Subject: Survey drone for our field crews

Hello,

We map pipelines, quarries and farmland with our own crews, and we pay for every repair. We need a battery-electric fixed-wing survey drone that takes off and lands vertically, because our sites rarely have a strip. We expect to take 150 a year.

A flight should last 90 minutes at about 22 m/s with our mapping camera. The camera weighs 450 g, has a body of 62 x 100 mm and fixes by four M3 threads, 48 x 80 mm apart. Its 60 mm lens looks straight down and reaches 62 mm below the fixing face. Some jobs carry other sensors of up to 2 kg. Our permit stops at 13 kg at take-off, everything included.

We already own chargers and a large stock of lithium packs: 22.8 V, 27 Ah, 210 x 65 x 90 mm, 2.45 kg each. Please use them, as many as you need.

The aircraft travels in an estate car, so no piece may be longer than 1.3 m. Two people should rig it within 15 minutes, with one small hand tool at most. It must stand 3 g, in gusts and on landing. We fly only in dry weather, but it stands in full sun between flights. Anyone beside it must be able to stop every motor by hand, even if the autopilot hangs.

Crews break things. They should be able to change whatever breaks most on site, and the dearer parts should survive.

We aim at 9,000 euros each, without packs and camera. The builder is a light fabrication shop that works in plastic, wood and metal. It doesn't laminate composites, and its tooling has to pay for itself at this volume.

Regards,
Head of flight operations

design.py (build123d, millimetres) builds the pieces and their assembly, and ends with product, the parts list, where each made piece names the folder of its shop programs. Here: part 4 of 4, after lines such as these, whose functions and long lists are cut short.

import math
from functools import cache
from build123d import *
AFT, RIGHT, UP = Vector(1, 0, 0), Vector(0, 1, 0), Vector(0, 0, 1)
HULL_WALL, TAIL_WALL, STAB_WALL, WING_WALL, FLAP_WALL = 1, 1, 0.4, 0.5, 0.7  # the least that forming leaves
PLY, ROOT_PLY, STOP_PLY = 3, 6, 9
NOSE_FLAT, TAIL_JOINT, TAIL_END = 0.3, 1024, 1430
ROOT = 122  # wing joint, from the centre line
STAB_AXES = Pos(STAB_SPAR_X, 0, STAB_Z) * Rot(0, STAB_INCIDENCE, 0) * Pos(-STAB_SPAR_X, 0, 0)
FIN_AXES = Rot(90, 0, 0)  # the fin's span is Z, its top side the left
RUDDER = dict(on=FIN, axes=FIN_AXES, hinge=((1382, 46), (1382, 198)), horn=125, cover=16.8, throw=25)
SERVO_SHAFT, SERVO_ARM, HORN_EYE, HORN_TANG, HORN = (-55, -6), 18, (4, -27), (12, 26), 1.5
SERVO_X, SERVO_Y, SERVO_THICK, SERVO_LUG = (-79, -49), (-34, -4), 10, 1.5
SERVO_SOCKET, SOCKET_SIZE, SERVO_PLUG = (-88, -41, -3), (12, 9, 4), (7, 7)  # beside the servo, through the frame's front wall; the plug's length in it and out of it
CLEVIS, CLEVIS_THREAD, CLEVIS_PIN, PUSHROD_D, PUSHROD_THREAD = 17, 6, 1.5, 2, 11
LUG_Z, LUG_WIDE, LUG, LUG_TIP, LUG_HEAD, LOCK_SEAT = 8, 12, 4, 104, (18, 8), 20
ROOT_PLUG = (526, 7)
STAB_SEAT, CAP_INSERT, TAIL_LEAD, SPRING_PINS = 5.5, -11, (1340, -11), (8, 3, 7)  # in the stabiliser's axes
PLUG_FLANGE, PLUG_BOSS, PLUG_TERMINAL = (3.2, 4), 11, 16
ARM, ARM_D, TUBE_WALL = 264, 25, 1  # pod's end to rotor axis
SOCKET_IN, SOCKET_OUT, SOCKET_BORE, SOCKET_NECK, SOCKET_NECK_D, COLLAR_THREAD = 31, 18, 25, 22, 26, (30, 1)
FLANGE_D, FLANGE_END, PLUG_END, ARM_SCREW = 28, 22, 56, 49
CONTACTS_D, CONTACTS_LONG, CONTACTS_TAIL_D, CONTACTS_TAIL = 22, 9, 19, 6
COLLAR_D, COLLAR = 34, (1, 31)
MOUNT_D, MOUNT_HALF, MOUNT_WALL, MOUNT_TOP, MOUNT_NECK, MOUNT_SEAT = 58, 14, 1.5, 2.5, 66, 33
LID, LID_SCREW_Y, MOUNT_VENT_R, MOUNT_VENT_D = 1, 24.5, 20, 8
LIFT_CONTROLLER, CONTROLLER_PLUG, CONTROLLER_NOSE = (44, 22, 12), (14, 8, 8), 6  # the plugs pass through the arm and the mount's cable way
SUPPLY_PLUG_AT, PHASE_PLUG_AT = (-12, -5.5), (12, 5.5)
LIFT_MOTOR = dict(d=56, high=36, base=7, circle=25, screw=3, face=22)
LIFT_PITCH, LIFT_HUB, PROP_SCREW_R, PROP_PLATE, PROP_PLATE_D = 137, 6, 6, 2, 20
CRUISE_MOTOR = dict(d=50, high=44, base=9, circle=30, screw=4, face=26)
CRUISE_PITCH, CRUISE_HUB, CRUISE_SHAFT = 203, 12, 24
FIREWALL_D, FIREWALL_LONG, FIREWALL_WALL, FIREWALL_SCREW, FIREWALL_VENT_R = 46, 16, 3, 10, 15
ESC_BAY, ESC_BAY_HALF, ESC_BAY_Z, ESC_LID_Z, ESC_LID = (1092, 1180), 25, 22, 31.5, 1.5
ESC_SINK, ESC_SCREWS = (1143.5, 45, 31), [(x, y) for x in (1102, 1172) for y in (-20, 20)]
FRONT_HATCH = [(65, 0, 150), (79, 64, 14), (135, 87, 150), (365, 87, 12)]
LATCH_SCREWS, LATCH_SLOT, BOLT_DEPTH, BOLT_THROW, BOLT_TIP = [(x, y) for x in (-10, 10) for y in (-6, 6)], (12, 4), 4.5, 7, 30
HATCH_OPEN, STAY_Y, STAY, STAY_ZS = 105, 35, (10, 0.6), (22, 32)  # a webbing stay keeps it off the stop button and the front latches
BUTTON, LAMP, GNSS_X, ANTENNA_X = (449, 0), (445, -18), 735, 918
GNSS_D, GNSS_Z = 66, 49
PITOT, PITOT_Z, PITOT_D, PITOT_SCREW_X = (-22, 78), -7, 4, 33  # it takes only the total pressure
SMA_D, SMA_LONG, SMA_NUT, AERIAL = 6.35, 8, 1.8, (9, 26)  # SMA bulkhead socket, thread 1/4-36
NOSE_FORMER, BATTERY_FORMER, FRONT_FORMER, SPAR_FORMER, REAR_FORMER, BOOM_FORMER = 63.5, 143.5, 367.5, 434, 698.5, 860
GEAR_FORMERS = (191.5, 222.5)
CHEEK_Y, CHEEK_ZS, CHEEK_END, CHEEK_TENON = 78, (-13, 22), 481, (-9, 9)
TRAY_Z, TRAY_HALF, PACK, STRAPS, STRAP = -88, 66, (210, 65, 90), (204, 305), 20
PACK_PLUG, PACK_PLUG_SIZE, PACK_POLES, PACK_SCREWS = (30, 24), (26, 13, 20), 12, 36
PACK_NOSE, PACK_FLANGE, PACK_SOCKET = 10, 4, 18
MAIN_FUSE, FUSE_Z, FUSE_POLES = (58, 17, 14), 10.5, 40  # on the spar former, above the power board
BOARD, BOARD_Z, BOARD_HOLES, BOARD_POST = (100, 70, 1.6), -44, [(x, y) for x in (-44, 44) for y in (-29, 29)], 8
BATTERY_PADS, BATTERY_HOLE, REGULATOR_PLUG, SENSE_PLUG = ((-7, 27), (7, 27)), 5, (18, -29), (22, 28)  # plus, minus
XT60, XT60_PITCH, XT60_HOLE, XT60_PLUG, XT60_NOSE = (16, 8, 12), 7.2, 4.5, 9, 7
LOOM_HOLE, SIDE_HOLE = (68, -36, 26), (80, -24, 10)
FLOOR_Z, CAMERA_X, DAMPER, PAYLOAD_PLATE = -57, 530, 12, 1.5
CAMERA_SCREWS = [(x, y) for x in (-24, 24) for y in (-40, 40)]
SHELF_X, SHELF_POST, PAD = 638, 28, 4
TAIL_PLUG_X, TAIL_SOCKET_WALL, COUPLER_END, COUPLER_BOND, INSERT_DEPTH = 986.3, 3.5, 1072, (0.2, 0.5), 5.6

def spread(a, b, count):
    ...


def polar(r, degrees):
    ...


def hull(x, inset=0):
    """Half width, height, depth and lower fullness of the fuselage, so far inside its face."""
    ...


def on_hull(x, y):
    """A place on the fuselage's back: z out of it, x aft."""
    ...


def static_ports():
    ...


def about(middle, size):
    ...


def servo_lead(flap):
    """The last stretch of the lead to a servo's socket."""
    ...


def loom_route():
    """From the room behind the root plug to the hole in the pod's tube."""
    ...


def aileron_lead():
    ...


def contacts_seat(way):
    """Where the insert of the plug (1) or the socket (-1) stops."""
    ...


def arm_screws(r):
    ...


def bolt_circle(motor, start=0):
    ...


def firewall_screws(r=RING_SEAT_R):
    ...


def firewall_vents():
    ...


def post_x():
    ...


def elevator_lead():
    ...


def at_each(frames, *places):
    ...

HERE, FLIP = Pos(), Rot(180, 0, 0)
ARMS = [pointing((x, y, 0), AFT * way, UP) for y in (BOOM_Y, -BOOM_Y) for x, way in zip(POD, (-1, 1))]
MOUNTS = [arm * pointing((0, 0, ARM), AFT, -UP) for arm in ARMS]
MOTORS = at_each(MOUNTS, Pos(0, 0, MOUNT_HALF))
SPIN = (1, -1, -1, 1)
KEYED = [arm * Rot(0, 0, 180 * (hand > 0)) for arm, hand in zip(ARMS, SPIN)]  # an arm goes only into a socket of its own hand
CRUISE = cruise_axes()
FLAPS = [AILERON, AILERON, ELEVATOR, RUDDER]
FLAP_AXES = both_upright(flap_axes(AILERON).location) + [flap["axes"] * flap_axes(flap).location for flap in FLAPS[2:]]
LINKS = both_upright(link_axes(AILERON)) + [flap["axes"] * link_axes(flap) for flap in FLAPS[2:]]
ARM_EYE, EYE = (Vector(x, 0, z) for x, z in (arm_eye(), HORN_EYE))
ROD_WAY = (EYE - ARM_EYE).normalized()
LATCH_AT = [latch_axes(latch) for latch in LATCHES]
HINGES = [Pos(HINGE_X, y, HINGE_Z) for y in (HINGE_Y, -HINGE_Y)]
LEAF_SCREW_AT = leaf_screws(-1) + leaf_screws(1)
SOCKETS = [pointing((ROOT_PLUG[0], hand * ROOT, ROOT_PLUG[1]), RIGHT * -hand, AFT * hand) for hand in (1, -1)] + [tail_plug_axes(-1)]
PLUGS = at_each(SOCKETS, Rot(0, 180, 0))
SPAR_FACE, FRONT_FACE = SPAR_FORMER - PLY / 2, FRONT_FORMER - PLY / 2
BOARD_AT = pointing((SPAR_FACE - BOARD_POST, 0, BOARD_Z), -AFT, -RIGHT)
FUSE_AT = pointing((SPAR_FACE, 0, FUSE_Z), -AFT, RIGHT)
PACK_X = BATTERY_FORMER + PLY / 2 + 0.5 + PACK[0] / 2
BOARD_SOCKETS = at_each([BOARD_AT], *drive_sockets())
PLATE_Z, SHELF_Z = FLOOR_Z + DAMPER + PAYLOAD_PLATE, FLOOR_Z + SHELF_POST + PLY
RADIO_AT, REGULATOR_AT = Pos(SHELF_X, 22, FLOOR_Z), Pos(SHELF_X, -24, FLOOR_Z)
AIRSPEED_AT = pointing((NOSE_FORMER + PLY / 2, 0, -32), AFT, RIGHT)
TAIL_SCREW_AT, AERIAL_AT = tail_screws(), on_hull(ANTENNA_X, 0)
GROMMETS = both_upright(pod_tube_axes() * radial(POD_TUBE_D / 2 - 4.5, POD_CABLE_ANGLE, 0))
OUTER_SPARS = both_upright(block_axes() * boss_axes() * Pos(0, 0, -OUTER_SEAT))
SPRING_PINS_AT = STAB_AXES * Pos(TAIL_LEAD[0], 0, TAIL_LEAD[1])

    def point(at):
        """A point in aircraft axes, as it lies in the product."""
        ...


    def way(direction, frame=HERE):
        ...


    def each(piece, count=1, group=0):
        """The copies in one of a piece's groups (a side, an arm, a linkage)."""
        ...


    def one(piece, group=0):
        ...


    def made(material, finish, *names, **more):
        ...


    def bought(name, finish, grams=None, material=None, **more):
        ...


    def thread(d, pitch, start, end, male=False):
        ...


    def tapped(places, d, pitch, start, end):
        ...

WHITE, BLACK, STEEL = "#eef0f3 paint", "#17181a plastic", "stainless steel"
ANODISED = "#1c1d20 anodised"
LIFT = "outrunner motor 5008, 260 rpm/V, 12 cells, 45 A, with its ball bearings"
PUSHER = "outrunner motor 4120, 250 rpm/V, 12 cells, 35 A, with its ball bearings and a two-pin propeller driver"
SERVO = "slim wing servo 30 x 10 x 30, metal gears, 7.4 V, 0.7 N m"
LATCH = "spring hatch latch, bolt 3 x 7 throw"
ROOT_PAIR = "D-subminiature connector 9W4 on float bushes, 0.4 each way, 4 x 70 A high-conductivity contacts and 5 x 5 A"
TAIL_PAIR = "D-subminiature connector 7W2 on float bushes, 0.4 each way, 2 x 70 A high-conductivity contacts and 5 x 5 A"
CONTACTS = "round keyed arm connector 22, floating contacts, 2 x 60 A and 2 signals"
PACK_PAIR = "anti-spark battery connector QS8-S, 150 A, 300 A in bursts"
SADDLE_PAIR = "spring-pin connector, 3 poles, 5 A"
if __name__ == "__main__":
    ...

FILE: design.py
    # Screws that pass through ABS have a dry nylon patch, as liquid thread locker would craze it, and so have the thumb screws, which come out in the field.
    # The other machine screws go in with medium thread locker.
    FASTENERS = {"ISO7380 M3x5": ["Arm screw", "Board screw", "Damper screw", "Firewall screw", "Pod screw"],
                 "ISO7380 M3x6": ["Post screw", "Floor screw", "Camera screw"], "ISO7380 M3x8": ["Shelf screw", "Socket screw"], "ISO7380 M3x10": ["Tail screw"],
                 "ISO7380 M4x20": ["Gear screw"], "ISO7045 M2x6": ["Latch screw"], "ISO7045 M2x8": ["Hinge screw"],
                 "ISO7045 M2.5x6": ["Lid screw"], "ISO4762 M2.5x12": ["Clamp screw"],
                 "ISO4762 M3x8": ["Motor screw"], "ISO4762 M3x12": ["Prop screw"], "ISO4762 M4x10": ["Cruise motor screw"], "ISO4026 M3x6": ["Pitot screw"],
                 "TAPPING 2.2x6.5": ["Window screw", "Controller screw", "Servo screw", "Cover screw", "Plug screw"], "TAPPING 2.9x6.5": ["Mount pin screw"],
                 "ISO2338 1.5x5": ["Clevis pin"], "ISO2338 2x14": ["Hinge pin"], "ISO2338 3x6": ["Arm key"], "ISO2338 4x32": ["Hatch dowel"],
                 "ISO2338 2x5": ["Socket key"], "ISO7040 M6": ["Prop nut"], "ISO4032 M2": ["Clevis nut", "Hinge nut"]}
    WING_RIBS = ["Aileron rear rib", "Tip rib"]
    FORMERS = ["Nose former", "Front former", "Spar former", "Rear former", "Boom former"]
    TRAYS = ["Right aileron", "Left aileron", "Elevator", "Rudder"]
    SERVO_FRAMES = ["Right servo frame", "Left servo frame", "Elevator servo frame", "Rudder servo frame"]
    lift_top, cruise_top = LIFT_MOTOR["high"], CRUISE_MOTOR["high"]

    pieces = {
        **made("ABS", WHITE, "Lower shell", "Upper shell", "Front hatch", "Centre hatch", "Right lower skin", "Right upper skin", "Left lower skin", "Left upper skin",
               "Right tail shell", "Left tail shell", "Lower stabiliser skin", "Upper stabiliser skin", *TRAYS, "Aileron skin", "Elevator skin", "Rudder skin", "Servo cover"),
        **made("plywood", "plywood", *FORMERS, *WING_RIBS, "Battery former", "Gear former", "Nose longeron", "Aft longeron", "Hatch sill", "Hatch ledge", "Battery tray",
               "Payload floor", "Avionics shelf", "Stub rib", "Root rib", "Dowel arch", "Front hatch arch", "Centre hatch arch", "Aileron web", "Elevator web", "Fin post",
               "Fin spar", "Fin rib", "Stabiliser tip rib", "Cheek", "Pack stop", "Upper keel", "Lower keel"),
        **made("PA12", "white plastic", "Right deck leaf", "Left deck leaf", "Right hatch leaf", "Left hatch leaf", "Controller frame", "Fin cap", "Belly frame", "Gear saddle"),
        **made("PA12", "dark grey plastic", *SERVO_FRAMES, "Lock block", "Gear block", "Pitot block", "GNSS seat", "Tail socket", "Tail coupler", "Tail foot", "Stabiliser block",
               "Plug seat", "Firewall ring"),
        **made("aluminium 7075-T6", "aluminium", "Wing lug", threads=tapped([(0, 0)], 4, 0.7, LUG / 2, -LUG / 2)),
        **made("aluminium 7075-T6", "#17181a paint", "Front gear"),
        **made("aluminium 6061-T6", ANODISED, "Arm plug", "Motor mount", "Mount lid", "Firewall", "Payload plate", "Right boom block", "Left boom block"),
        **made("aluminium 6061-T6", ANODISED, "Arm socket", threads=[thread(*COLLAR_THREAD, (0, 0, SOCKET_OUT), (0, 0, 0.1), male=True)]),
        **made("aluminium 6061-T6", ANODISED, "Arm collar", threads=[thread(*COLLAR_THREAD, (0, 0, COLLAR[0]), (0, 0, SOCKET_OUT))]),
        **made("aluminium 6061-T6", "aluminium", "Prop plate", "Prop washer"),
        **made("aluminium 6061-T6", WHITE, "Controller lid"),
        **made("stainless steel 304", STEEL, "Pushrod"),
        **made("phenolic laminate", BLACK, "Aileron horn", "Elevator horn", "Rudder horn"),
        **made("acrylic", "clear", "Payload window"),
        **made("foam", "dark grey foam", "Autopilot pad"),
        **made("foam", "#e6d9a8 foam", "Right wing core", "Left wing core", "Stabiliser core"),
        **made("FR4", "green", "Power board"),
        **{name: bought(standard, STEEL) for standard, names in FASTENERS.items() for name in names},
        "Gear insert": {"bought": "INSERT M4x8"}, "Cap insert": {"bought": "INSERT M4x8"}, "Coupler insert": {"bought": "INSERT M3x4"}, "Pitot insert": {"bought": "INSERT M3x4"},
        "Lead bush": bought("flanged insulating bush 8 x 2.5", BLACK, 0.2, "nylon"), "Firewall bush": bought("flanged insulating bush 8 x 3", BLACK, 0.2, "nylon"),
        "Pod grommet": bought("cable sleeve for a hole of 14", "black rubber", 0.3, "rubber"),
        "Collar ring": bought("ORING 25x1.5", "black rubber"),
        "Gear pad": bought("FOOT 16x3", "black rubber"),
        "Wing thumb screw": bought("knurled thumb screw M4 x 16, head 11, with locking patch", STEEL, 6, STEEL, threads=[thread(4, 0.7, (0, 0, 0), (0, 0, -16), True)]),
        "Stabiliser thumb screw": bought("knurled thumb screw M4 x 25, head 11, with locking patch", STEEL, 7, STEEL, threads=[thread(4, 0.7, (0, 0, 0), (0, 0, -25), True)]),
        "Board post": bought("hexagon spacer M3 x 8", "brass", 1, "brass", threads=tapped([(0, 0)], 3, 0.5, 0, BOARD_POST)),
        "Shelf post": bought("hexagon spacer M3 x 28", "aluminium", 1.5, "aluminium", threads=tapped([(0, 0)], 3, 0.5, 0, SHELF_POST)),
        "Wing joiner": bought("rectangular carbon fibre tube 36.8 x 16.8 x 1.5, telescopic", BLACK, 123, "carbon fibre"),
        "Wing spar": bought("rectangular carbon fibre tube 40 x 20 x 1.5, plies at 0 and 45 degrees", BLACK, 77, "carbon fibre"),
        "Outer spar": bought("carbon fibre tube 16 x 14", BLACK, 37, "carbon fibre"),
        "Pod tube": bought("carbon fibre tube 22 x 20", BLACK, 25, "carbon fibre"),
        "Arm tube": bought("carbon fibre tube 25 x 23", BLACK, 24, "carbon fibre"),
        "Incidence pin": bought("bullet-nosed locating pin 5 x 28", STEEL, 4, STEEL),
        "Pin bush": bought("plain bush 5 x 7 x 6", "brass", 1, "phosphor bronze"),
        "Hatch stay": bought("polyester webbing 10 x 0.6", "black fabric", 2, "fabric", flexible=True),
        "Stabiliser spar": bought("carbon fibre tube 6 x 4", BLACK, 16, "carbon fibre"),
        **{f"{name} hinge tape": bought(f"aramid hinge tape 12 x 0.2, {name.lower()} length", "#d8d8d0 fabric", grams, "fabric", flexible=True)
           for name, grams in (("Aileron", 2), ("Elevator", 2), ("Rudder", 1))},
        "Lift stator": bought(LIFT, "blackened steel", 150, threads=tapped(bolt_circle(LIFT_MOTOR, 45), 3, 0.5, 0, LIFT_MOTOR["base"] - 1)),
        "Lift rotor": bought(LIFT, "aluminium", 100, threads=tapped([(0, -PROP_SCREW_R), (0, PROP_SCREW_R)], 3, 0.5, lift_top, lift_top - 4.5)),
        "Cruise stator": bought(PUSHER, "blackened steel", 180, threads=tapped(bolt_circle(CRUISE_MOTOR, 45), 4, 0.7, 0, CRUISE_MOTOR["base"] - 1)),
        "Cruise rotor": bought(PUSHER, ANODISED, 120, threads=[thread(6, 1, (0, 0, cruise_top + CRUISE_SHAFT), (0, 0, cruise_top + CRUISE_HUB - 2), True)]),
        "Anticlockwise propeller": bought("carbon propeller 16.5 x 5.4 inch, anticlockwise", "#24262b plastic", 28, "carbon fibre"),
        "Clockwise propeller": bought("carbon propeller 16.5 x 5.4 inch, clockwise", "#24262b plastic", 28, "carbon fibre"),
        "Cruise propeller": bought("wooden propeller 15 x 8 inch, clockwise, hub drilled for two pins", "#17181a paint", 42, "beech"),
        "Lift controller": bought("brushless speed controller with two sockets, 12 cells, 60 A", BLACK, 30),
        "Supply plug": bought("keyed plug, 2 x 60 A and 2 signals", "yellow plastic", 4), "Phase plug": bought("keyed plug, 3 x 60 A", "yellow plastic", 4),
        "Cruise controller": bought("brushless speed controller with heat sink, 12 cells, 80 A", "#3a4148 anodised", 75),
        "Servo case": bought(SERVO, "#8c1c2c anodised", 21), "Servo arm": bought(SERVO, BLACK, 2),
        "Clevis": bought("clevis M2", STEEL, 1, STEEL, threads=tapped([(0, 0)], PUSHROD_D, 0.4, CLEVIS, 8)),
        "Latch housing": bought(LATCH, BLACK, 3, threads=tapped(LATCH_SCREWS, 2, 0.4, 0, -6)), "Latch bolt": bought(LATCH, STEEL, 2),
        "Root socket": bought(ROOT_PAIR + ", socket", BLACK, 16), "Root plug": bought(ROOT_PAIR + ", plug", BLACK, 16),
        "Boom socket": bought(TAIL_PAIR + ", socket", BLACK, 10), "Boom plug": bought(TAIL_PAIR + ", plug", BLACK, 10),
        "Socket contacts": bought(CONTACTS + ", socket", "#d9a520 plastic", 5), "Plug contacts": bought(CONTACTS + ", plug", "#d9a520 plastic", 5),
        "Battery socket": bought(PACK_PAIR + ", panel socket", BLACK, 18, threads=tapped([(x, 0) for x in about(0, PACK_SCREWS)], 3, 0.5, -PLY, -PLY - PACK_FLANGE)),
        "Battery plug": bought(PACK_PAIR + ", plug", BLACK, 15),
        "Main fuse": bought("slow bolt-down fuse 150 A, 58 V, holds 215 A for 10 s, in a block with two terminals", BLACK, 35),
        "Board socket": bought("connector XT60, 60 A, upright socket for a board", "yellow plastic", 3.5), "Loom plug": bought("connector XT60, 60 A, plug", "yellow plastic", 3.5),
        "Servo socket": bought("keyed servo connector, 3 poles, socket", BLACK, 0.7), "Servo plug": bought("keyed servo connector, 3 poles, plug", BLACK, 0.5),
        "Saddle contacts": bought(SADDLE_PAIR + ", pads", BLACK, 0.5), "Stabiliser contacts": bought(SADDLE_PAIR + ", pins", BLACK, 0.5),
        "Battery pack": bought("lithium polymer battery, 6 cells, 22.8 V, 27 Ah, with protection, thermistor and lifting loop", "#2b3f66 plastic", 2450),
        "Battery strap": bought("hook-and-loop strap 20", "black fabric", 8, "fabric", flexible=True),
        "Regulator": bought("switching regulator 60 V to 7.4 V and 5.2 V, 8 A", "blue plastic", 30),
        "Autopilot": bought("autopilot with inertial sensors and carrier board, 5 V 3 W", "#e06a18 plastic", 75),
        "Radio": bought("control and telemetry radio 900 MHz, 5 V 3 W", "dark grey plastic", 30),
        "GNSS receiver": bought("GNSS receiver with antenna, 5 V 0.5 W", BLACK, 49),
        "Airspeed unit": bought("airspeed and compass unit with a tee on its static side, CAN, 5 V 0.3 W", "dark grey plastic", 12),
        "Pitot tube": bought("pitot tube 4 x 100", "aluminium", 4),
        "Static port": bought("flush static port 12 x 4, with hose barb", WHITE, 0.3, "nylon"),
        "Arming button": bought("latching arming and motor stop push button 8 mm, two contacts, 5 V", BLACK, 3),
        "Status lamp": bought("panel lamp 5 mm, 5 V", BLACK, 1),
        "Aerial": bought("stub aerial 900 MHz, SMA", BLACK, 4, threads=tapped([(0, 0)], SMA_D, 0.706, SMA_NUT + 0.5, SMA_LONG)),
        "Aerial socket": bought("SMA bulkhead socket on coax", "brass", 2, "brass", threads=[thread(SMA_D, 0.706, (0, 0, SMA_LONG), (0, 0, -HULL_WALL), True)]),
        "Aerial nut": bought("SMA nut 1/4-36", "brass", 0.4, "brass", threads=tapped([(0, 0)], SMA_D, 0.706, 0, SMA_NUT)),
        "Damper": bought("rubber buffer 10 x 12, M3 both ends", "black rubber", 3, "rubber", threads=tapped([(0, 0)], 3, 0.5, 0, 5) + tapped([(0, 0)], 3, 0.5, DAMPER, DAMPER - 5)),
        "Camera": bought("mapping camera 24 MP with lens, 7.4 V 4 W", BLACK, 450, threads=tapped(CAMERA_SCREWS, 3, 0.5, 0, 6)),
    }

    joins, order = [], []

    def join(how, first, *others):
        """Copies by name; a bare piece's name stands for its first copy."""
        named = lambda name: name if name[-1].isdigit() else one(name)
        joins.extend([named(first), named(other), how] for other in others)

    def put(names, direction, travel, frame=HERE, **more):
        names = [names] if isinstance(names, str) else names
        return {"put": [name if name[-1].isdigit() or name[0] == "@" else one(name) for name in names], "from": way(direction, frame), "travel": travel, **more}

    def first(*names):
        return {"put": [name if name[-1].isdigit() else one(name) for name in names]}

    def group(name, direction, travel, *steps, frame=HERE, **more):
        """Steps that are done aside, and then the step that puts the whole in."""
        return [{"group": name, "steps": [step for part in steps for step in (part if isinstance(part, list) else [part])]},
                put("@" + name, direction, travel, frame, **more)]

    def screwed(names, places, travel=15):
        return [put(name, UP, travel, place) for name, place in zip(names, places)]

    def plug_in(name, k):
        """One of the three sockets and three plugs goes in from the face of its joint, and two screws hold it."""
        frame = (SOCKETS + PLUGS)[k]
        return [put(name, -UP, 25, frame), put(each("Plug screw", 2, k), -UP, 12, frame)]

    FLAP_NAMES = ["right aileron", "left aileron", "elevator", "rudder"]
    FLAP_SKINS = each("Aileron skin", 2) + each("Elevator skin") + each("Rudder skin")
    TAPES = each("Aileron hinge tape", 2) + each("Elevator hinge tape") + each("Rudder hinge tape")
    HORNS = each("Aileron horn", 2) + each("Elevator horn") + each("Rudder horn")
    WEBS = each("Aileron web", 2) + each("Elevator web") + each("Fin post")

    def controls(k, skin_name, core=None):
        """A servo's frame, the servo on its plug, the flap on its tape, and the rod between them."""
        link, name = LINKS[k], FLAP_NAMES[k]
        join("glue", SERVO_FRAMES[k], skin_name, one("Servo socket", k), *[core] * bool(core))
        join("press", one("Servo socket", k), one("Servo plug", k))  # its sprung contacts hold it
        join("glue", TRAYS[k], FLAP_SKINS[k], HORNS[k], TAPES[k])
        join("glue", FLAP_SKINS[k], HORNS[k])
        join("glue", WEBS[k], TAPES[k])
        for clevis, pin in zip(each("Clevis", 2, k), each("Clevis pin", 2, k)):
            join("press", clevis, pin)  # the pin is riveted in one leg as sold, and the fork is sprung over the eye
        return [*group(f"{name} frame", -UP, 40, first(SERVO_FRAMES[k]), put(one("Servo socket", k), -AFT, 15, link), frame=link),
                {"put": [one("Servo plug", k)], "path": [way(AFT * (SERVO_PLUG[0] + 1), link), way(-UP * 25, link)]},
                put([one("Servo case", k), one("Servo arm", k)], -UP, 30, link), put(each("Servo screw", 2, k), -UP, 25, link),
                put(one("Servo cover", k), -UP, 25, link), put(each("Cover screw", 4, k), -UP, 12, link),
                *group(f"{name} flap", AFT, 70, first(TRAYS[k]), put(HORNS[k], -UP, 20, link), put(FLAP_SKINS[k], UP, 10, FLAP_AXES[k]),
                       put(TAPES[k], -AFT, 10, FLAP_AXES[k])),
                *group(f"{name} rod", -UP, 20, first(one("Pushrod", k)),
                       *[put(one(piece, 2 * k + end), ROD_WAY * (2 * end - 1), 12, link) for piece in ("Clevis nut", "Clevis") for end in (0, 1)], frame=link),
                put(each("Clevis pin", 2, k), RIGHT, 8, link)]

    # Fuselage: joiner, cheeks, formers, decks and longerons lock into one frame on the bench, which is then bonded into the lower shell
    join("glue", "Lower shell", "Upper shell", *FORMERS, "Battery former", *each("Gear former", 2), "Gear block", "Belly frame", "Payload floor", "Tail socket",
         *each("Stub rib", 2), *each("Nose longeron", 2), *each("Aft longeron", 2), "Gear saddle", *each("Static port", 2))
    join("glue", "Upper shell", *FORMERS, "Hatch sill", "Hatch ledge", "Tail socket", *each("Stub rib", 2), *each("Nose longeron", 2), *each("Aft longeron", 2), "GNSS seat",
         "Right deck leaf", "Left deck leaf", *each("Hinge nut", 2))
    join("glue", "Upper shell", "Arming button", "Status lamp")  # each is bedded in sealant and has its own nut inside
    join("glue", "Battery tray", "Battery former", "Front former", *each("Gear former", 2), "Pack stop")
    join("glue", "Gear block", *each("Gear former", 2))
    join("glue", "Nose former", "Pitot block", "Hatch sill")
    join("glue", "Front former", "Hatch sill", "Pack stop", *each("Cheek", 2))
    join("glue", "Rear former", "Hatch ledge")
    join("glue", "Payload floor", "Spar former", "Rear former")
    join("glue", "Wing joiner", "Spar former", *each("Cheek", 2), *each("Stub rib", 2))
    join("glue", "Spar former", "Main fuse", *each("Cheek", 2))
    join("glue", "Hatch stay", "Hatch ledge", "Centre hatch arch")
    for socket, plug in zip(each("Board socket", 5), each("Loom plug", 5)):
        join("solder", "Power board", socket)
        join("press", socket, plug)  # its sprung contacts hold it
    for base, unit in (("Nose former", "Airspeed unit"), ("Payload floor", "Radio"), ("Payload floor", "Regulator"), ("GNSS seat", "GNSS receiver")):
        join("glue", base, unit)  # on mounting tape, which is peeled off to change the unit
    join("glue", "Front gear", *each("Gear pad", 2))
    for host, insert, count in (("Gear block", "Gear", 4), ("Pitot block", "Pitot", 1), ("Tail coupler", "Coupler", 6), ("Fin cap", "Cap", 2)):
        join("press", host, *each(f"{insert} insert", count))  # knurled, and melted in with a hot tip
    join("glue", "Front hatch", "Dowel arch", "Front hatch arch")
    join("glue", "Dowel arch", "Hatch dowel")
    join("glue", "Centre hatch", "Centre hatch arch", "Right hatch leaf", "Left hatch leaf", *each("Hinge nut", 2, 1))
    for k, side in enumerate(("Right", "Left")):
        join("glue", one("Stub rib", k), one("Lock block", k), one("Plug seat", k), one("Pin bush", k))
        join("glue", one("Nose longeron", k), "Nose former", *each("Gear former", 2), "Front former")
        join("glue", one("Aft longeron", k), "Rear former", "Boom former")
        join("glue", f"{side} deck leaf", one("Hinge pin", k))
        join("glue", one("Autopilot pad", k), "Avionics shelf", "Autopilot")  # the foam is self-adhesive on both sides
        join("tie", one("Battery strap", k), "Battery tray", *each("Battery pack", 2))
        join("press", one("Battery socket", k), one("Battery plug", k))  # only its sprung contacts hold it, and a hand pulls it out

    def by_window(name, *moves):
        """It comes in by the front hatch and through the front former's window; the moves lead from its place into the battery bay."""
        return {"put": [name], "path": [way(move) for move in (*moves, UP * 160)]}

    order += [
        first("Lower shell"), put("Belly frame", UP, 150), *screwed(each("Static port", 2), static_ports()),
        *group("frame", UP, 150, first("Wing joiner"), put("Cheek-1", RIGHT, 200), put("Cheek-2", -RIGHT, 200),
               group("spar former", -AFT, 80, first("Spar former"), put(each("Board post", 4) + ["Main fuse"], -AFT, 10), put(each("Post screw", 4), AFT, 10)),
               put("Front former", -AFT, 10), group("tray", -AFT, 10, first("Battery tray"), put("Pack stop", UP, 10)), put("Hatch sill", -AFT, 10),
               group("gear frame", -UP, 110, first("Gear block"), put(each("Gear insert", 4), UP, 20), put("Gear former-1", -AFT, 10), put("Gear former-2", AFT, 10)),
               put("Battery former", -AFT, 10),
               group("nose", -AFT, 20, first("Nose former"), put("Pitot block", -AFT, 10), put("Pitot insert", UP, 10), put("Airspeed unit", AFT, 10)),
               group("floor", AFT, 10, first("Payload floor"), put(each("Damper", 4) + each("Shelf post", 4) + ["Radio", "Regulator"], UP, 10), put(each("Floor screw", 8), -UP, 10)),
               group("rear frame", AFT, 10, first("Rear former"), put("Hatch ledge", -AFT, 10)),
               put(["Nose longeron-1", "Aft longeron-1"], RIGHT, 15), put("Boom former", -RIGHT, 15), put(["Nose longeron-2", "Aft longeron-2"], -RIGHT, 15),
               *[group(f"stub {k + 1}", RIGHT * hand, 170, first(one("Stub rib", k)), put([one("Lock block", k), one("Plug seat", k)], RIGHT * -hand, 10),
                       put(one("Pin bush", k), RIGHT * hand, 10), plug_in(one("Root socket", k), k)) for k, hand in enumerate((1, -1))]),
        *group("tail socket", UP, 50, first("Tail socket"), plug_in("Boom socket", 2)),
        *group("upper shell", UP, 70, first("Upper shell"), screwed(["Arming button", "Status lamp"], [on_hull(*BUTTON), on_hull(*LAMP)]),
               put("Aerial socket", -UP, 15, AERIAL_AT), put("Aerial nut", UP, 15, AERIAL_AT), put(each("Hinge nut", 2), -UP, 15)),
        put("Aerial", UP, 15, AERIAL_AT),
        {"group": "board", "steps": [first("Power board"), put(each("Board socket", 5), -AFT, 10)]},
        by_window("@board", UP * 8, -AFT * 110), *[by_window(name, -AFT * 20, UP * 8, -AFT * 70) for name in each("Board screw", 4)],
        *[by_window(name, -AFT * 10, UP * 8, -AFT * 80) for name in each("Loom plug", 5)[::-1]],
        *[by_window(name, AFT * 6, -UP * 36, -AFT * 70) for name in each("Battery socket", 2)], put(each("Socket screw", 4), -AFT, 15),
        put("Pitot tube", -AFT, 90), put("Pitot screw", UP, 45),
        put("GNSS seat", UP, 10), put("GNSS receiver", UP, 10),
        put("Gear saddle", -UP, 10), put(["Front gear", "Payload window"], -UP, 20), put(each("Gear screw", 4) + each("Window screw", 4) + each("Gear pad", 2), -UP, 22),
        *group("payload", UP, 180, first("Camera"), put("Payload plate", -UP, 70), put(each("Camera screw", 4), -UP, 10)),
        put(each("Damper screw", 4), UP, 110),
        put("Avionics shelf", UP, 95), put(each("Shelf screw", 4) + each("Autopilot pad", 2), UP, 95), put("Autopilot", UP, 90),
    ]

    # Tail
    TAIL_FRAME = ["Fin post", "Fin spar", "Fin rib", "Fin cap", "Tail foot", "Tail coupler", "Controller frame", "Upper keel", "Lower keel", "Firewall ring"]
    STAB_FRAME = ["Stabiliser block", *each("Stabiliser tip rib", 2), "Stabiliser core"]
    join("glue", "Right tail shell", "Left tail shell", *TAIL_FRAME)
    join("glue", "Left tail shell", *TAIL_FRAME)
    join("glue", "Fin cap", "Saddle contacts", "Fin post", "Fin spar")
    join("glue", "Fin post", "Fin rib")
    join("glue", "Firewall", "Firewall bush")
    join("glue", "Controller lid", "Cruise controller")  # with silicone, and changed together
    join("glue", "Lower stabiliser skin", "Upper stabiliser skin", "Elevator web", *STAB_FRAME)
    join("glue", "Upper stabiliser skin", "Elevator web", *STAB_FRAME)
    join("glue", "Stabiliser spar", *STAB_FRAME)
    join("glue", "Elevator web", *each("Stabiliser tip rib", 2))
    join("glue", "Stabiliser block", "Stabiliser contacts")
    order += group(
        "tail", AFT, 60, first("Right tail shell"),
        group("coupler", -RIGHT, 45, first("Tail coupler"), screwed(each("Coupler insert", 6), TAIL_SCREW_AT), plug_in("Boom plug", 5)),
        group("fin frame", -RIGHT, 45, first("Fin cap"), put(each("Cap insert", 2) + ["Saddle contacts"], UP, 25, STAB_AXES), put(["Fin post", "Fin spar"], -UP, 10),
              put("Fin rib", AFT, 10)),
        put(["Tail foot", "Upper keel", "Firewall ring"], -RIGHT, 45), put("Lower keel", -RIGHT, 45), put("Left tail shell", -RIGHT, 40),
        screwed(each("Tail screw", 2, 1), TAIL_SCREW_AT[2:]), put("Controller frame", UP, 20),
        group("cruise controller", UP, 25, first("Controller lid"), put("Cruise controller", -UP, 10)), put(each("Controller screw", 4), UP, 12),
        group("cruise drive", AFT, 25, first("Firewall"), put("Firewall bush", -AFT, 20), put(["Cruise stator", "Cruise rotor"], AFT, 10), put(each("Cruise motor screw", 4), -AFT, 25)),
        screwed(each("Firewall screw", 4), at_each([CRUISE], *firewall_screws())), controls(3, "Right tail shell"))
    order += screwed(each("Tail screw", 2) + each("Tail screw", 2, 2), TAIL_SCREW_AT[:2] + TAIL_SCREW_AT[4:])
    order += group(
        "stabiliser", UP, 40, first("Lower stabiliser skin"),
        group("stabiliser frame", UP, 25, first("Stabiliser spar"), put("Stabiliser block", RIGHT, 340), put("Stabiliser contacts", -UP, 15, STAB_AXES),
              put("Stabiliser tip rib-1", RIGHT, 10), put("Elevator web", -RIGHT, 10), put("Stabiliser tip rib-2", -RIGHT, 10), frame=STAB_AXES),
        put("Stabiliser core", UP, 25, STAB_AXES), put("Upper stabiliser skin", UP, 20, STAB_AXES), controls(2, "Upper stabiliser skin", "Stabiliser core"), frame=STAB_AXES)
    order.append(put(each("Stabiliser thumb screw", 2), UP, 35, STAB_AXES))

    # The packs go in before the wings, in the field too: with them it stands firm while one wing is on
    order += [put("Battery pack-1", UP, 160), put("Battery pack-2", UP, 160), {"put": each("Battery strap", 2), "in_place": "wound"}]

    # Wings: spars, block, pod tube and root rib plug into one frame, which is bonded into the lower skin as that lies in its tool
    for k, (side, hand) in enumerate((("Right", 1), ("Left", -1))):
        lower, upper, core, boom_block, out = f"{side} lower skin", f"{side} upper skin", f"{side} wing core", f"{side} boom block", RIGHT * hand
        ribs, sockets = [one(rib, k) for rib in WING_RIBS], each("Arm socket", 2, k)
        spar, outer_spar, pod_tube, web = (one(piece, k) for piece in ("Wing spar", "Outer spar", "Pod tube", "Aileron web"))
        for skin_name in (lower, upper):
            join("glue", skin_name, *ribs, *sockets, one("Root rib", k), web, core)
        join("glue", lower, upper)
        join("glue", boom_block, spar, outer_spar, pod_tube)
        join("glue", core, spar, outer_spar, pod_tube, web)
        join("glue", web, *ribs)
        join("glue", pod_tube, *sockets, one("Pod grommet", k))
        join("glue", one("Root rib", k), spar, one("Wing lug", k), one("Plug seat", k + 2), one("Incidence pin", k))
        order += group(
            f"{side.lower()} wing", out, 160, first(lower),
            group(f"{side.lower()} spar", UP, 45, first(boom_block), put(spar, -out, 30), put(outer_spar, UP, 50, OUTER_SPARS[k]),
                  put(pod_tube, AFT, 70), put(one("Pod grommet", k), UP, 10, GROMMETS[k]),
                  *[group(f"socket {arm + 1}", UP, 25, first(one("Arm socket", arm)), put(one("Socket key", arm), AFT, 10, KEYED[arm]),
                          put(one("Socket contacts", arm), UP, 40, ARMS[arm]), frame=ARMS[arm]) for arm in (2 * k, 2 * k + 1)],
                  group(f"{side.lower()} root", -out, 25, first(one("Root rib", k)), put([one("Wing lug", k), one("Plug seat", k + 2)], out, 35),
                        put(one("Incidence pin", k), -out, 12), plug_in(one("Root plug", k), k + 3))),
            group(f"{side.lower()} web", UP, 25, first(web), put(ribs[0], -out, 8), put(ribs[1], out, 8)),
            put(core, UP, 35), put(upper, UP, 35), put(each("Pod screw", 2, k), UP, 12), controls(k, lower, core))
    order.append(put(each("Wing thumb screw", 2), UP, 25))

    # Lift arms
    ROTOR_NAMES = ["front right rotor", "rear right rotor", "front left rotor", "rear left rotor"]
    PROPS = ["Anticlockwise propeller-1", "Clockwise propeller-1", "Clockwise propeller-2", "Anticlockwise propeller-2"]
    for k, arm in enumerate(ARMS):
        join("glue", one("Arm socket", k), one("Socket contacts", k), one("Socket key", k))
        join("press", one("Lift controller", k), one("Supply plug", k), one("Phase plug", k))  # their sprung contacts hold them
        join("glue", one("Arm plug", k), one("Plug contacts", k), one("Arm tube", k), one("Arm key", k))
        join("clamp", one("Motor mount", k), one("Arm tube", k))
        join("glue", one("Motor mount", k), one("Lead bush", k))
        join("glue", one("Mount lid", k), one("Lift controller", k))  # with heat-conducting adhesive, and changed together
        order += group(
            f"arm {k + 1}", UP, 40, first(one("Arm plug", k)), put(one("Arm key", k), AFT, 10, KEYED[k]), put(one("Plug contacts", k), -UP, 20, arm),
            put(one("Arm tube", k), UP, 40, arm), group(f"collar {k + 1}", UP, 240, first(one("Arm collar", k)), put(one("Collar ring", k), UP, 10, arm), frame=arm),
            screwed(each("Arm screw", 3, k), at_each([KEYED[k]], *arm_screws(ARM_D / 2))),
            group(f"lift drive {k + 1}", UP, 40, first(one("Motor mount", k)), put([one("Lift stator", k), one("Lift rotor", k)], UP, 10),
                  put(each("Motor screw", 4, k) + each("Lead bush", 1, k), -UP, 35),
                  group(f"lid {k + 1}", -UP, 25, first(one("Mount lid", k)), put(one("Lift controller", k), UP, 10), put([one("Supply plug", k), one("Phase plug", k)], UP, 10)),
                  put(each("Lid screw", 2, k), -UP, 10), frame=arm),
            put(each("Clamp screw", 2, k) + each("Mount pin screw", 1, k), UP, 25), frame=arm)

    # Hatches and propellers. Hatches and covers have no seals: it is flown in dry weather
    order += [
        {"put": each("Battery plug", 2), "path": [way(-AFT * (PACK_NOSE + 2)), way(UP * 70)]},
        *[put([one("Latch housing", k), one("Latch bolt", k)], -AFT, 10, latch) for k, latch in enumerate(LATCH_AT)],
        {"group": "front hatch", "steps": [first("Front hatch"), put(["Dowel arch", "Front hatch arch"], -UP, 30), put("Hatch dowel", -AFT, 8)]},
        {"put": ["@front hatch"], "turn": {"at": point((FRONT_HATCH[0][0] + 4, 0, hull(FRONT_HATCH[0][0] + 4)[1])), "axis": way(-RIGHT), "angle": 10},
         "path": [way(AFT * 14), way(UP * 50)]},
        *group("centre hatch", UP, 50, first("Centre hatch"), put(["Centre hatch arch", *each("Hinge nut", 2, 1)], -UP, 30), put(["Right hatch leaf", "Left hatch leaf"], UP, 15)),
        *[put(each("Latch screw", 4, k), UP, 10, latch) for k, latch in enumerate(LATCH_AT)],
        put(["Right deck leaf", "Left deck leaf"], (UP * 0.3 - AFT).normalized(), 15), put("Hinge pin-1", RIGHT, 15), put("Hinge pin-2", -RIGHT, 15),
        *screwed(each("Hinge screw", 4), LEAF_SCREW_AT), {"put": ["Hatch stay-1"], "in_place": "threaded"},
        put(PROPS, UP, 15), put(each("Prop plate", 4), UP, 10), put(each("Prop screw", 8), UP, 15),
        put("Cruise propeller", AFT, 30), put("Prop washer", AFT, 15), put("Prop nut", AFT, 15),
    ]

    # What moves
    bodies = {"airframe": ["Lower shell-1"]}
    joints, drives, loops, stops = [], [], [], []

    def joint(name, kind, moving, place, axis, on="airframe", **more):
        bodies[name] = moving
        joints.append({"name": name, "type": kind, "on": on, "moves": name, "at": point(place), "axis": way(axis, place), **more})

    for k, name in enumerate(ROTOR_NAMES):
        joint(name, "hinge", [one("Lift rotor", k), PROPS[k], one("Prop plate", k), *each("Prop screw", 2, k)], MOTORS[k], UP)
        drives.append({"joint": name, "by": [one("Lift stator", k), one("Lift rotor", k)], "rated": 1.0, "peak": 1.6, "speed": 54000})
    joint("cruise propeller", "hinge", ["Cruise rotor-1", "Cruise propeller-1", "Prop washer-1", "Prop nut-1"], CRUISE, -UP)
    drives.append({"joint": "cruise propeller", "by": ["Cruise stator-1", "Cruise rotor-1"], "rated": 0.9, "peak": 1.3, "speed": 54000})
    for k, (name, flap, link) in enumerate(zip(FLAP_NAMES, FLAPS, LINKS)):
        joint(name, "hinge", [one(TRAYS[k]), FLAP_SKINS[k], HORNS[k]], link, RIGHT, range=[-flap["throw"], flap["throw"]], flexes=TAPES[k])
        joint(f"{name} servo", "hinge", [one("Servo arm", k)], link * Pos(SERVO_SHAFT[0], 0, SERVO_SHAFT[1]), RIGHT)
        joint(f"{name} pushrod", "hinge", [one("Pushrod", k), *each("Clevis", 2, k), *each("Clevis nut", 2, k), *each("Clevis pin", 2, k)], link * Pos(ARM_EYE), RIGHT, on=f"{name} servo")
        loops.append({"between": [f"{name} pushrod", name], "at": point(link * Pos(EYE)), "axis": way(RIGHT, link)})
        drives.append({"joint": name, "by": [one("Servo case", k), one("Servo arm", k)], "rated": 0.45, "peak": 1.0, "speed": 400})  # through the 1.5 : 1 linkage
    joint("centre hatch", "hinge", ["Centre hatch-1", "Centre hatch arch-1", "Right hatch leaf-1", "Left hatch leaf-1", "Latch housing-3", *each("Latch screw", 4, 2),
                                    *each("Hinge screw", 2, 1), *each("Hinge nut", 2, 1)],
          HINGES[0], -RIGHT, range=[0, HATCH_OPEN], after={"centre bolt": BOLT_THROW}, holds_by="hand")
    stops.append({"joint": "centre hatch", "at": 0, "between": ["Centre hatch arch-1", "Hatch ledge-1"]})
    for k, (name, on) in enumerate((("right bolt", "airframe"), ("left bolt", "airframe"), ("centre bolt", "centre hatch"))):
        pair = [one("Latch bolt", k), one("Latch housing", k)]
        joint(name, "slide", pair[:1], LATCH_AT[k] * Pos(0, 0, -BOLT_DEPTH), -AFT, on, range=[0, BOLT_THROW], holds_by=pair)
        stops += [{"joint": name, "at": end, "between": pair} for end in (0, BOLT_THROW)]

    # Rail 45.6 V: two 6-cell packs in series, through their 150 A anti-spark plugs (the isolator) and 8 AWG silicone leads, to the power board.
    #   A slow 150 A fuse lies in the link between the packs.
    #   Hover takes 55 A, all five drives at their rated torque 119 A, and at their peak 215 A for seconds.
    #   On the board each drive has its own 50 A fuse and XT60 socket, and the regulator a 2 A fuse and a plug, so one fault leaves the rest alive.
    #   Each lift drive, 45 A at its peak: 2 x 4 mm2 PTFE wire to two 70 A contacts of the root plug, then a loom (the same and a signal pair, in braid)
    #   over the arm's contacts to the supply plug of the 60 A controller under the motor; the motor's three leads end in the controller's phase plug.
    #   Both have the slack to let the lid down.
    #   The cruise drive, 35 A: 2 x 4 mm2 over the tail plug to the 80 A controller in the boom, which takes its signal from the tail loom, and three phase leads.
    # Rail 7.4 V, 6 A, from the regulator over the autopilot's carrier: ailerons by the wing looms, rudder and elevator (over the saddle's contacts) by the tail loom,
    #   each to the socket beside its servo; the camera by its lead.
    # Rail 5.2 V, 2 A, from the regulator: autopilot, radio (aerial by coax), GNSS receiver, airspeed unit (CAN), status lamp, the board's current and voltage sense.
    # The arming button latches. One contact goes to the autopilot's safety input; the other carries the supply of the carrier's output buffer, which drives all five
    #   controllers, so it stops them whatever the autopilot does. No brakes or encoders: the motors run sensorless.
    cables = []
    PLUS, MINUS, LOOM, SIGNAL = "red rubber", "black rubber", "dark grey rubber", "orange rubber"

    def cable(d, finish, leaves, route, arrives, hand=1):
        """A cable on the airframe through the points of its route; hand -1 mirrors it to the left."""
        leaves, arrives, *route = (Vector(v.X, hand * v.Y, v.Z) for v in map(Vector, (leaves, arrives, *route)))
        bends = [(b - a).normalized() * (c - b).length + (c - b).normalized() * (b - a).length for a, b, c in zip(route, route[1:], route[2:])]
        cables.append({"d": d, "finish": finish, "through": [["airframe", point(at), way(heading.normalized())] for at, heading in zip(route, [leaves, *bends, arrives])]})

    def on(frame, *at):
        return (frame * Pos(*at)).position

    def pole_of(socket, pole):
        """Where a wire leaves a loom's plug on the board; pole 1 is plus."""
        return on(BOARD_SOCKETS[socket], pole * XT60_PITCH / 2, 0, XT60[2] + XT60_PLUG)

    def between(*route):
        """Points that keep a cable in a straight groove, up to the last corner."""
        return [a + (b - a) * part for a, b in zip(route, route[1:]) for part in (0, 0.15, 0.5, 0.85)]

    def port(x, y):
        """The floor of a socket on the autopilot's carrier, and the lead's way down into it."""
        return [(SHELF_X + x + math.copysign(4, x), y, SHELF_Z + PAD + 27), (SHELF_X + x, y, SHELF_Z + PAD + 9)]

    TERMINAL, PACK_TOP, POLES = PLUG_TERMINAL, TRAY_Z + PACK[2], ((1, PLUS), (-1, MINUS))
    TREFOIL = [polar(1.8, angle) for angle in (0, 120, 240)]  # a motor's three leads
    PACK_LEAD, WIRE, FLAT_LEAD = 6.3, 3.5, 1.4
    pack_y, pack_z = PACK_PLUG
    root_x, root_z = ROOT_PLUG
    loom_y, loom_z, _ = LOOM_HOLE
    inner, outer = about(pack_y, PACK_POLES)
    for hand in (1, -1):
        # The link between the packs, by way of the main fuse
        cable(PACK_LEAD, MINUS, AFT, [(FRONT_FACE + PACK_SOCKET, outer, pack_z), on(FUSE_AT, FUSE_POLES / 2, 0, MAIN_FUSE[2])], AFT, hand)
        # A pack's leads leave its far end and lie in a bow outboard of its loop, so that the plug draws out freely.
        # Plus and minus run side by side, so that their fields cancel at the compass in the nose
        for y, bow, pole in ((inner, 45, hand), (outer, 53, -hand)):
            cable(PACK_LEAD, dict(POLES)[pole], (1, 0, 0.7), [(PACK_X - 92, y + 3, PACK_TOP), (PACK_X - 45, bow, PACK_TOP + 12), (PACK_X + 35, bow, PACK_TOP + 14),
                                                             (FRONT_FACE - PACK_PLUG_SIZE[2], y, pack_z)], AFT, hand)
        cable(PACK_LEAD, dict(POLES)[hand], AFT, [(FRONT_FACE + PACK_SOCKET, inner, pack_z), on(BOARD_AT, *BATTERY_PADS[0], BOARD[2])], AFT, hand)
        for socket, fore in enumerate((1, -1)):
            for pole, finish in POLES:
                start, x, y, z = pole_of(socket, pole), root_x - fore * (11 + 3.5 * pole), loom_y + 3 * pole, loom_z + 4.5 * fore
                cable(WIRE, finish, -AFT, [start, (start.X - 14, (start.Y + y) / 2, (start.Z + z) / 2), (start.X, y, z), (SPAR_FORMER, y, z), (CHEEK_END, y, z + 6),
                                           (x - 3, 80, root_z - 8), (x, ROOT - TERMINAL, root_z)], RIGHT, hand)
        cable(3, SIGNAL, -RIGHT, [(root_x, ROOT - TERMINAL, root_z), (root_x + 10, 70, 16), (575, 24, 14), *port(-26, 11)], -UP, hand)
        groove_start, hole = loom_route()
        for fore, arm in zip((1, -1), ARMS):
            z = 3 * fore
            cable(6, LOOM, RIGHT, [(root_x - 11 * fore, ROOT + TERMINAL, root_z), groove_start + (-3.2 * fore, 6, 0), hole + (3 * fore - 1, -24, z + 0.5), hole + (0, 0, z),
                                   hole + (-17 * fore, 14, z / 2 - 4), hole + (-45 * fore, 12, -4), on(arm, 0, 0, contacts_seat(-1) - CONTACTS_TAIL)], -AFT * fore, hand)
        lead = aileron_lead()
        cable(FLAT_LEAD, SIGNAL, RIGHT, [(root_x, ROOT + TERMINAL, root_z + 3), *between(*lead[:3]), *lead[2:]], on(LINKS[0], 1, 0, 0) - LINKS[0].position, hand)
        port_at = static_ports()[0]
        cable(2, "clear", -RIGHT, [on(port_at, 0, 0, -8), on(port_at, -9, 0, -15), *[(x, SIDE_HOLE[0], SIDE_HOLE[1] - 2) for x in GEAR_FORMERS[::-1]],
                                   (BATTERY_FORMER, 72, -7), (112, 36, -18), on(AIRSPEED_AT, 2, 5, 12)], -AFT, hand)  # hose for the static pressure
    for k, link in enumerate(LINKS):  # a servo's own lead lies in a loop behind its plug
        x, y, z = SERVO_SOCKET
        loop = [(x + SOCKET_SIZE[0] + SERVO_PLUG[1], y, z), (-50, y, z), (-45, y, z - 4.8), (-50, y, z - 9.6), (-62, y, z - 8), (-70, SERVO_Y[0], SERVO_SHAFT[1] - 2)]
        link = LINKS[0] if k == 1 else link
        cable(FLAT_LEAD, SIGNAL, on(link, 1, 0, 0) - link.position, [on(link, *at) for at in loop], on(link, 0, 1, 0) - link.position, -1 if k == 1 else 1)

    for arm, mount in zip(ARMS, MOUNTS):
        outward = on(arm, 0, 0, 1) - arm.position
        slack = [on(arm, *polar(6.5, 90 * k), u) for k, u in enumerate(spread(PLUG_END + 24, ARM - MOUNT_SEAT - 24, 7))]
        plug_z = LIFT_CONTROLLER[2] - MOUNT_HALF + CONTROLLER_PLUG[2] / 2
        cable(6, LOOM, outward, [on(arm, 0, 0, contacts_seat(1) + CONTACTS_TAIL), on(arm, 0, 0, PLUG_END), *slack, on(mount, MOUNT_D / 2, -2, plug_z),
                                 on(mount, SUPPLY_PLUG_AT[0] + CONTROLLER_PLUG[0] / 2, SUPPLY_PLUG_AT[1], plug_z)], outward)
        for (x, y), z in zip(TREFOIL, (plug_z + 2.5, plug_z - 2.5, plug_z)):
            cable(2.5, MINUS, outward, [on(mount, PHASE_PLUG_AT[0] - CONTROLLER_PLUG[0] / 2, PHASE_PLUG_AT[1], z), on(mount, -4, 10, z), on(mount, -14, 13, z),
                                        on(mount, x - MOUNT_VENT_R, y + 5, z / 2 + 2), on(mount, x - MOUNT_VENT_R, y, MOUNT_HALF - MOUNT_TOP - 1),
                                        on(mount, x - MOUNT_VENT_R, y, MOUNT_HALF + LIFT_MOTOR["base"] + 2)], UP)
    for pole, finish in POLES:
        start, y = pole_of(4, pole), 8 * pole
        cable(WIRE, finish, -AFT, [start, start + (-13, 0, -13), (start.X + 2, start.Y, -98), (470, 34 - 3 * pole, -96), (CAMERA_X, 44 - 3 * pole, -84),
                                   (REAR_FORMER, 16 - y, -76), (BOOM_FORMER, -y, -16), (TAIL_PLUG_X - TERMINAL, -y, 0)], AFT)
        cable(WIRE, finish, AFT, [(TAIL_PLUG_X + TERMINAL, -y, 0), (COUPLER_END, -y, 0), (ESC_SINK[0] - 24, -y, ESC_LID_Z - 15)], (1, 0, 0.7))
        start = on(BOARD_AT, REGULATOR_PLUG[0] - 2 * pole, REGULATOR_PLUG[1], BOARD[2] + 10)
        cable(2, finish, -AFT, [start, start + (-9, 0, -9), (start.X + 2, start.Y, -92), (480, -46 + 2 * pole, -86), (CAMERA_X, -60 + 2 * pole, FLOOR_Z),
                                (575, -62 + 2 * pole, -49), (592, -38 + 3 * pole, -50), on(REGULATOR_AT, -22.5, 4 * pole, 6)], AFT)
    for y, z in TREFOIL:
        vent = Vector(*firewall_vents()[0]) + (y, z)
        cable(3, MINUS, (1, 0, -0.7), [(ESC_SINK[0] + 20, 3 * z, ESC_LID_Z - 15), (1230, 2 * z, y), on(CRUISE, 5 + y, 5 + z, post_x() - TAIL_END),
                                       on(CRUISE, vent.X, vent.Y, -FIREWALL_WALL - 4), on(CRUISE, vent.X, vent.Y, CRUISE_MOTOR["base"] + 2)], AFT)
    cable(3, SIGNAL, -AFT, [(TAIL_PLUG_X - TERMINAL, 0, 0), (BOOM_FORMER, -8, 2), (REAR_FORMER + 6, -11, 2), *port(35, -11)], -UP)
    cable(2, SIGNAL, AFT, [(TAIL_PLUG_X + TERMINAL, 0, 3), (COUPLER_END, 0, 5), (ESC_SINK[0] - 28, 0, ESC_LID_Z - 15)], (1, 0, 0.7))
    cable(FLAT_LEAD, SIGNAL, AFT, [(TAIL_PLUG_X + TERMINAL, 2, -3), (1150, 3, -8), (1260, 3, 8), *[on(FIN_AXES, *at) for at in servo_lead(RUDDER)]], AFT)
    cable(FLAT_LEAD, SIGNAL, AFT, [(TAIL_PLUG_X + TERMINAL, -2, -3), (1150, -3, -8), (1236, -2, 14), (1268, 0, 70), (1285, 0, 135), (1328, 0, 168),
                                   *[on(SPRING_PINS_AT, 0, 0, -SPRING_PINS[2] - below) for below in (14, 0)]], UP)
    lead = elevator_lead()
    cable(FLAT_LEAD, SIGNAL, UP, [on(SPRING_PINS_AT, 0, 0, SPRING_PINS[2] + 2), *[on(STAB_AXES, *at) for at in between(*lead[:3]) + lead[2:]]], AFT)
    sense = on(BOARD_AT, *SENSE_PLUG, BOARD[2] + 7)
    cable(2.5, SIGNAL, -AFT, [sense, sense + (-11, -12, 10), (sense.X, -43, 16), (SPAR_FORMER, -36, 29), (475, -30, 27), (540, -22, 16), *port(-35, -11)], -UP)
    cable(2.5, SIGNAL, AFT, [on(AIRSPEED_AT, 10, 0, 12), (115, 40, -12), (BATTERY_FORMER, 74, -7), *[(x, SIDE_HOLE[0], SIDE_HOLE[1] + 2) for x in (*GEAR_FORMERS, FRONT_FORMER)],
                             (SPAR_FORMER, loom_y + 9, loom_z), (485, loom_y + 10, loom_z + 4), (550, 66, -8), (580, 26, 6), *port(-35, 11)], -UP)
    cable(2, "clear", AFT, [(PITOT[1], 0, PITOT_Z), (PITOT[1] + 13, -4, PITOT_Z - 12), on(AIRSPEED_AT, -9, -1, 12)], -AFT)  # hose for the total pressure
    cable(2.5, SIGNAL, AFT, [on(REGULATOR_AT, 22.5, 0, 6), (688, -24, -36), (686, -24, 2), *port(26, -11)], -UP)
    cable(2.5, SIGNAL, AFT, [on(RADIO_AT, 29, 8, 7), (689, 28, -34), (686, 24, 2), *port(26, 11)], -UP)
    cable(2.5, MINUS, AFT, [on(RADIO_AT, 29, -8, 10), (REAR_FORMER, 12, -40), (BOOM_FORMER, 6, 0), (ANTENNA_X - 14, 0, 9), on(AERIAL_AT, 0, 0, -10)], UP)
    cable(2.5, MINUS, -UP, [(GNSS_X, 0, GNSS_Z), (GNSS_X, 0, GNSS_Z - 14), (REAR_FORMER + 8, 9, 4), *port(35, 11)], -UP)
    cable(3, MINUS, AFT, [(CAMERA_X + 31, 0, -16), (CAMERA_X + 48, 0, -22), (SHELF_X - 42, 0, -16)], AFT)
    for fitting, y in ((BUTTON, 6), (LAMP, -6)):
        stem = on(on_hull(*fitting), 0, 0, -10)
        cable(2, SIGNAL, -UP, [stem, stem + (16, 0, -14), (555, y, 8), (578, y, -8), (SHELF_X - 42, y, -14)], AFT)

    def spinning(turns, cruise=0, **others):
        return {**{name: 360 * turns * hand for name, hand in zip(ROTOR_NAMES, SPIN)}, "cruise propeller": 360 * cruise, **others}

    def steered(amount):
        return {name: amount * hand * flap["throw"] for name, flap, hand in zip(FLAP_NAMES, FLAPS, (1, -1, 1, 1))}

    product = {
        "name": "Baby Shark 260 VTOL survey aircraft",
        "yearly": 150,
        "pieces": pieces, "bodies": bodies, "joins": joins, "joints": joints, "loops": loops, "stops": stops, "drives": drives, "cables": cables, "order": order,
        "slings": [["Hatch stay-1", "airframe", "centre hatch"]],
        "balances": True,  # it flies
        "tools": [{"on": "Payload plate-1", "at": point((CAMERA_X, 0, PLATE_Z)), "payload_kg": 2}],
        "carries": [{"on": ["Payload plate-1"], "newtons": 20}],
        "show": [{"move": {"centre bolt": BOLT_THROW}, "seconds": 0.2}, {"move": {"centre hatch": HATCH_OPEN - 5}, "seconds": 0.6}, {"move": {"centre hatch": 0}, "seconds": 0.6},
                 {"move": {"centre bolt": 0}, "seconds": 0.2},
                 {"move": spinning(3), "seconds": 1.5, "steady": True}, {"move": spinning(5, 2), "seconds": 1, "steady": True},
                 {"move": spinning(5, 4, **steered(1)), "seconds": 0.7, "steady": True}, {"move": spinning(5, 7, **steered(-1)), "seconds": 1, "steady": True},
                 {"move": spinning(5, 9, **steered(0)), "seconds": 0.7, "steady": True}],
        "spec": {"size": [2500, 1520, None], "grams": 11000, "volts": 45.6},
    }
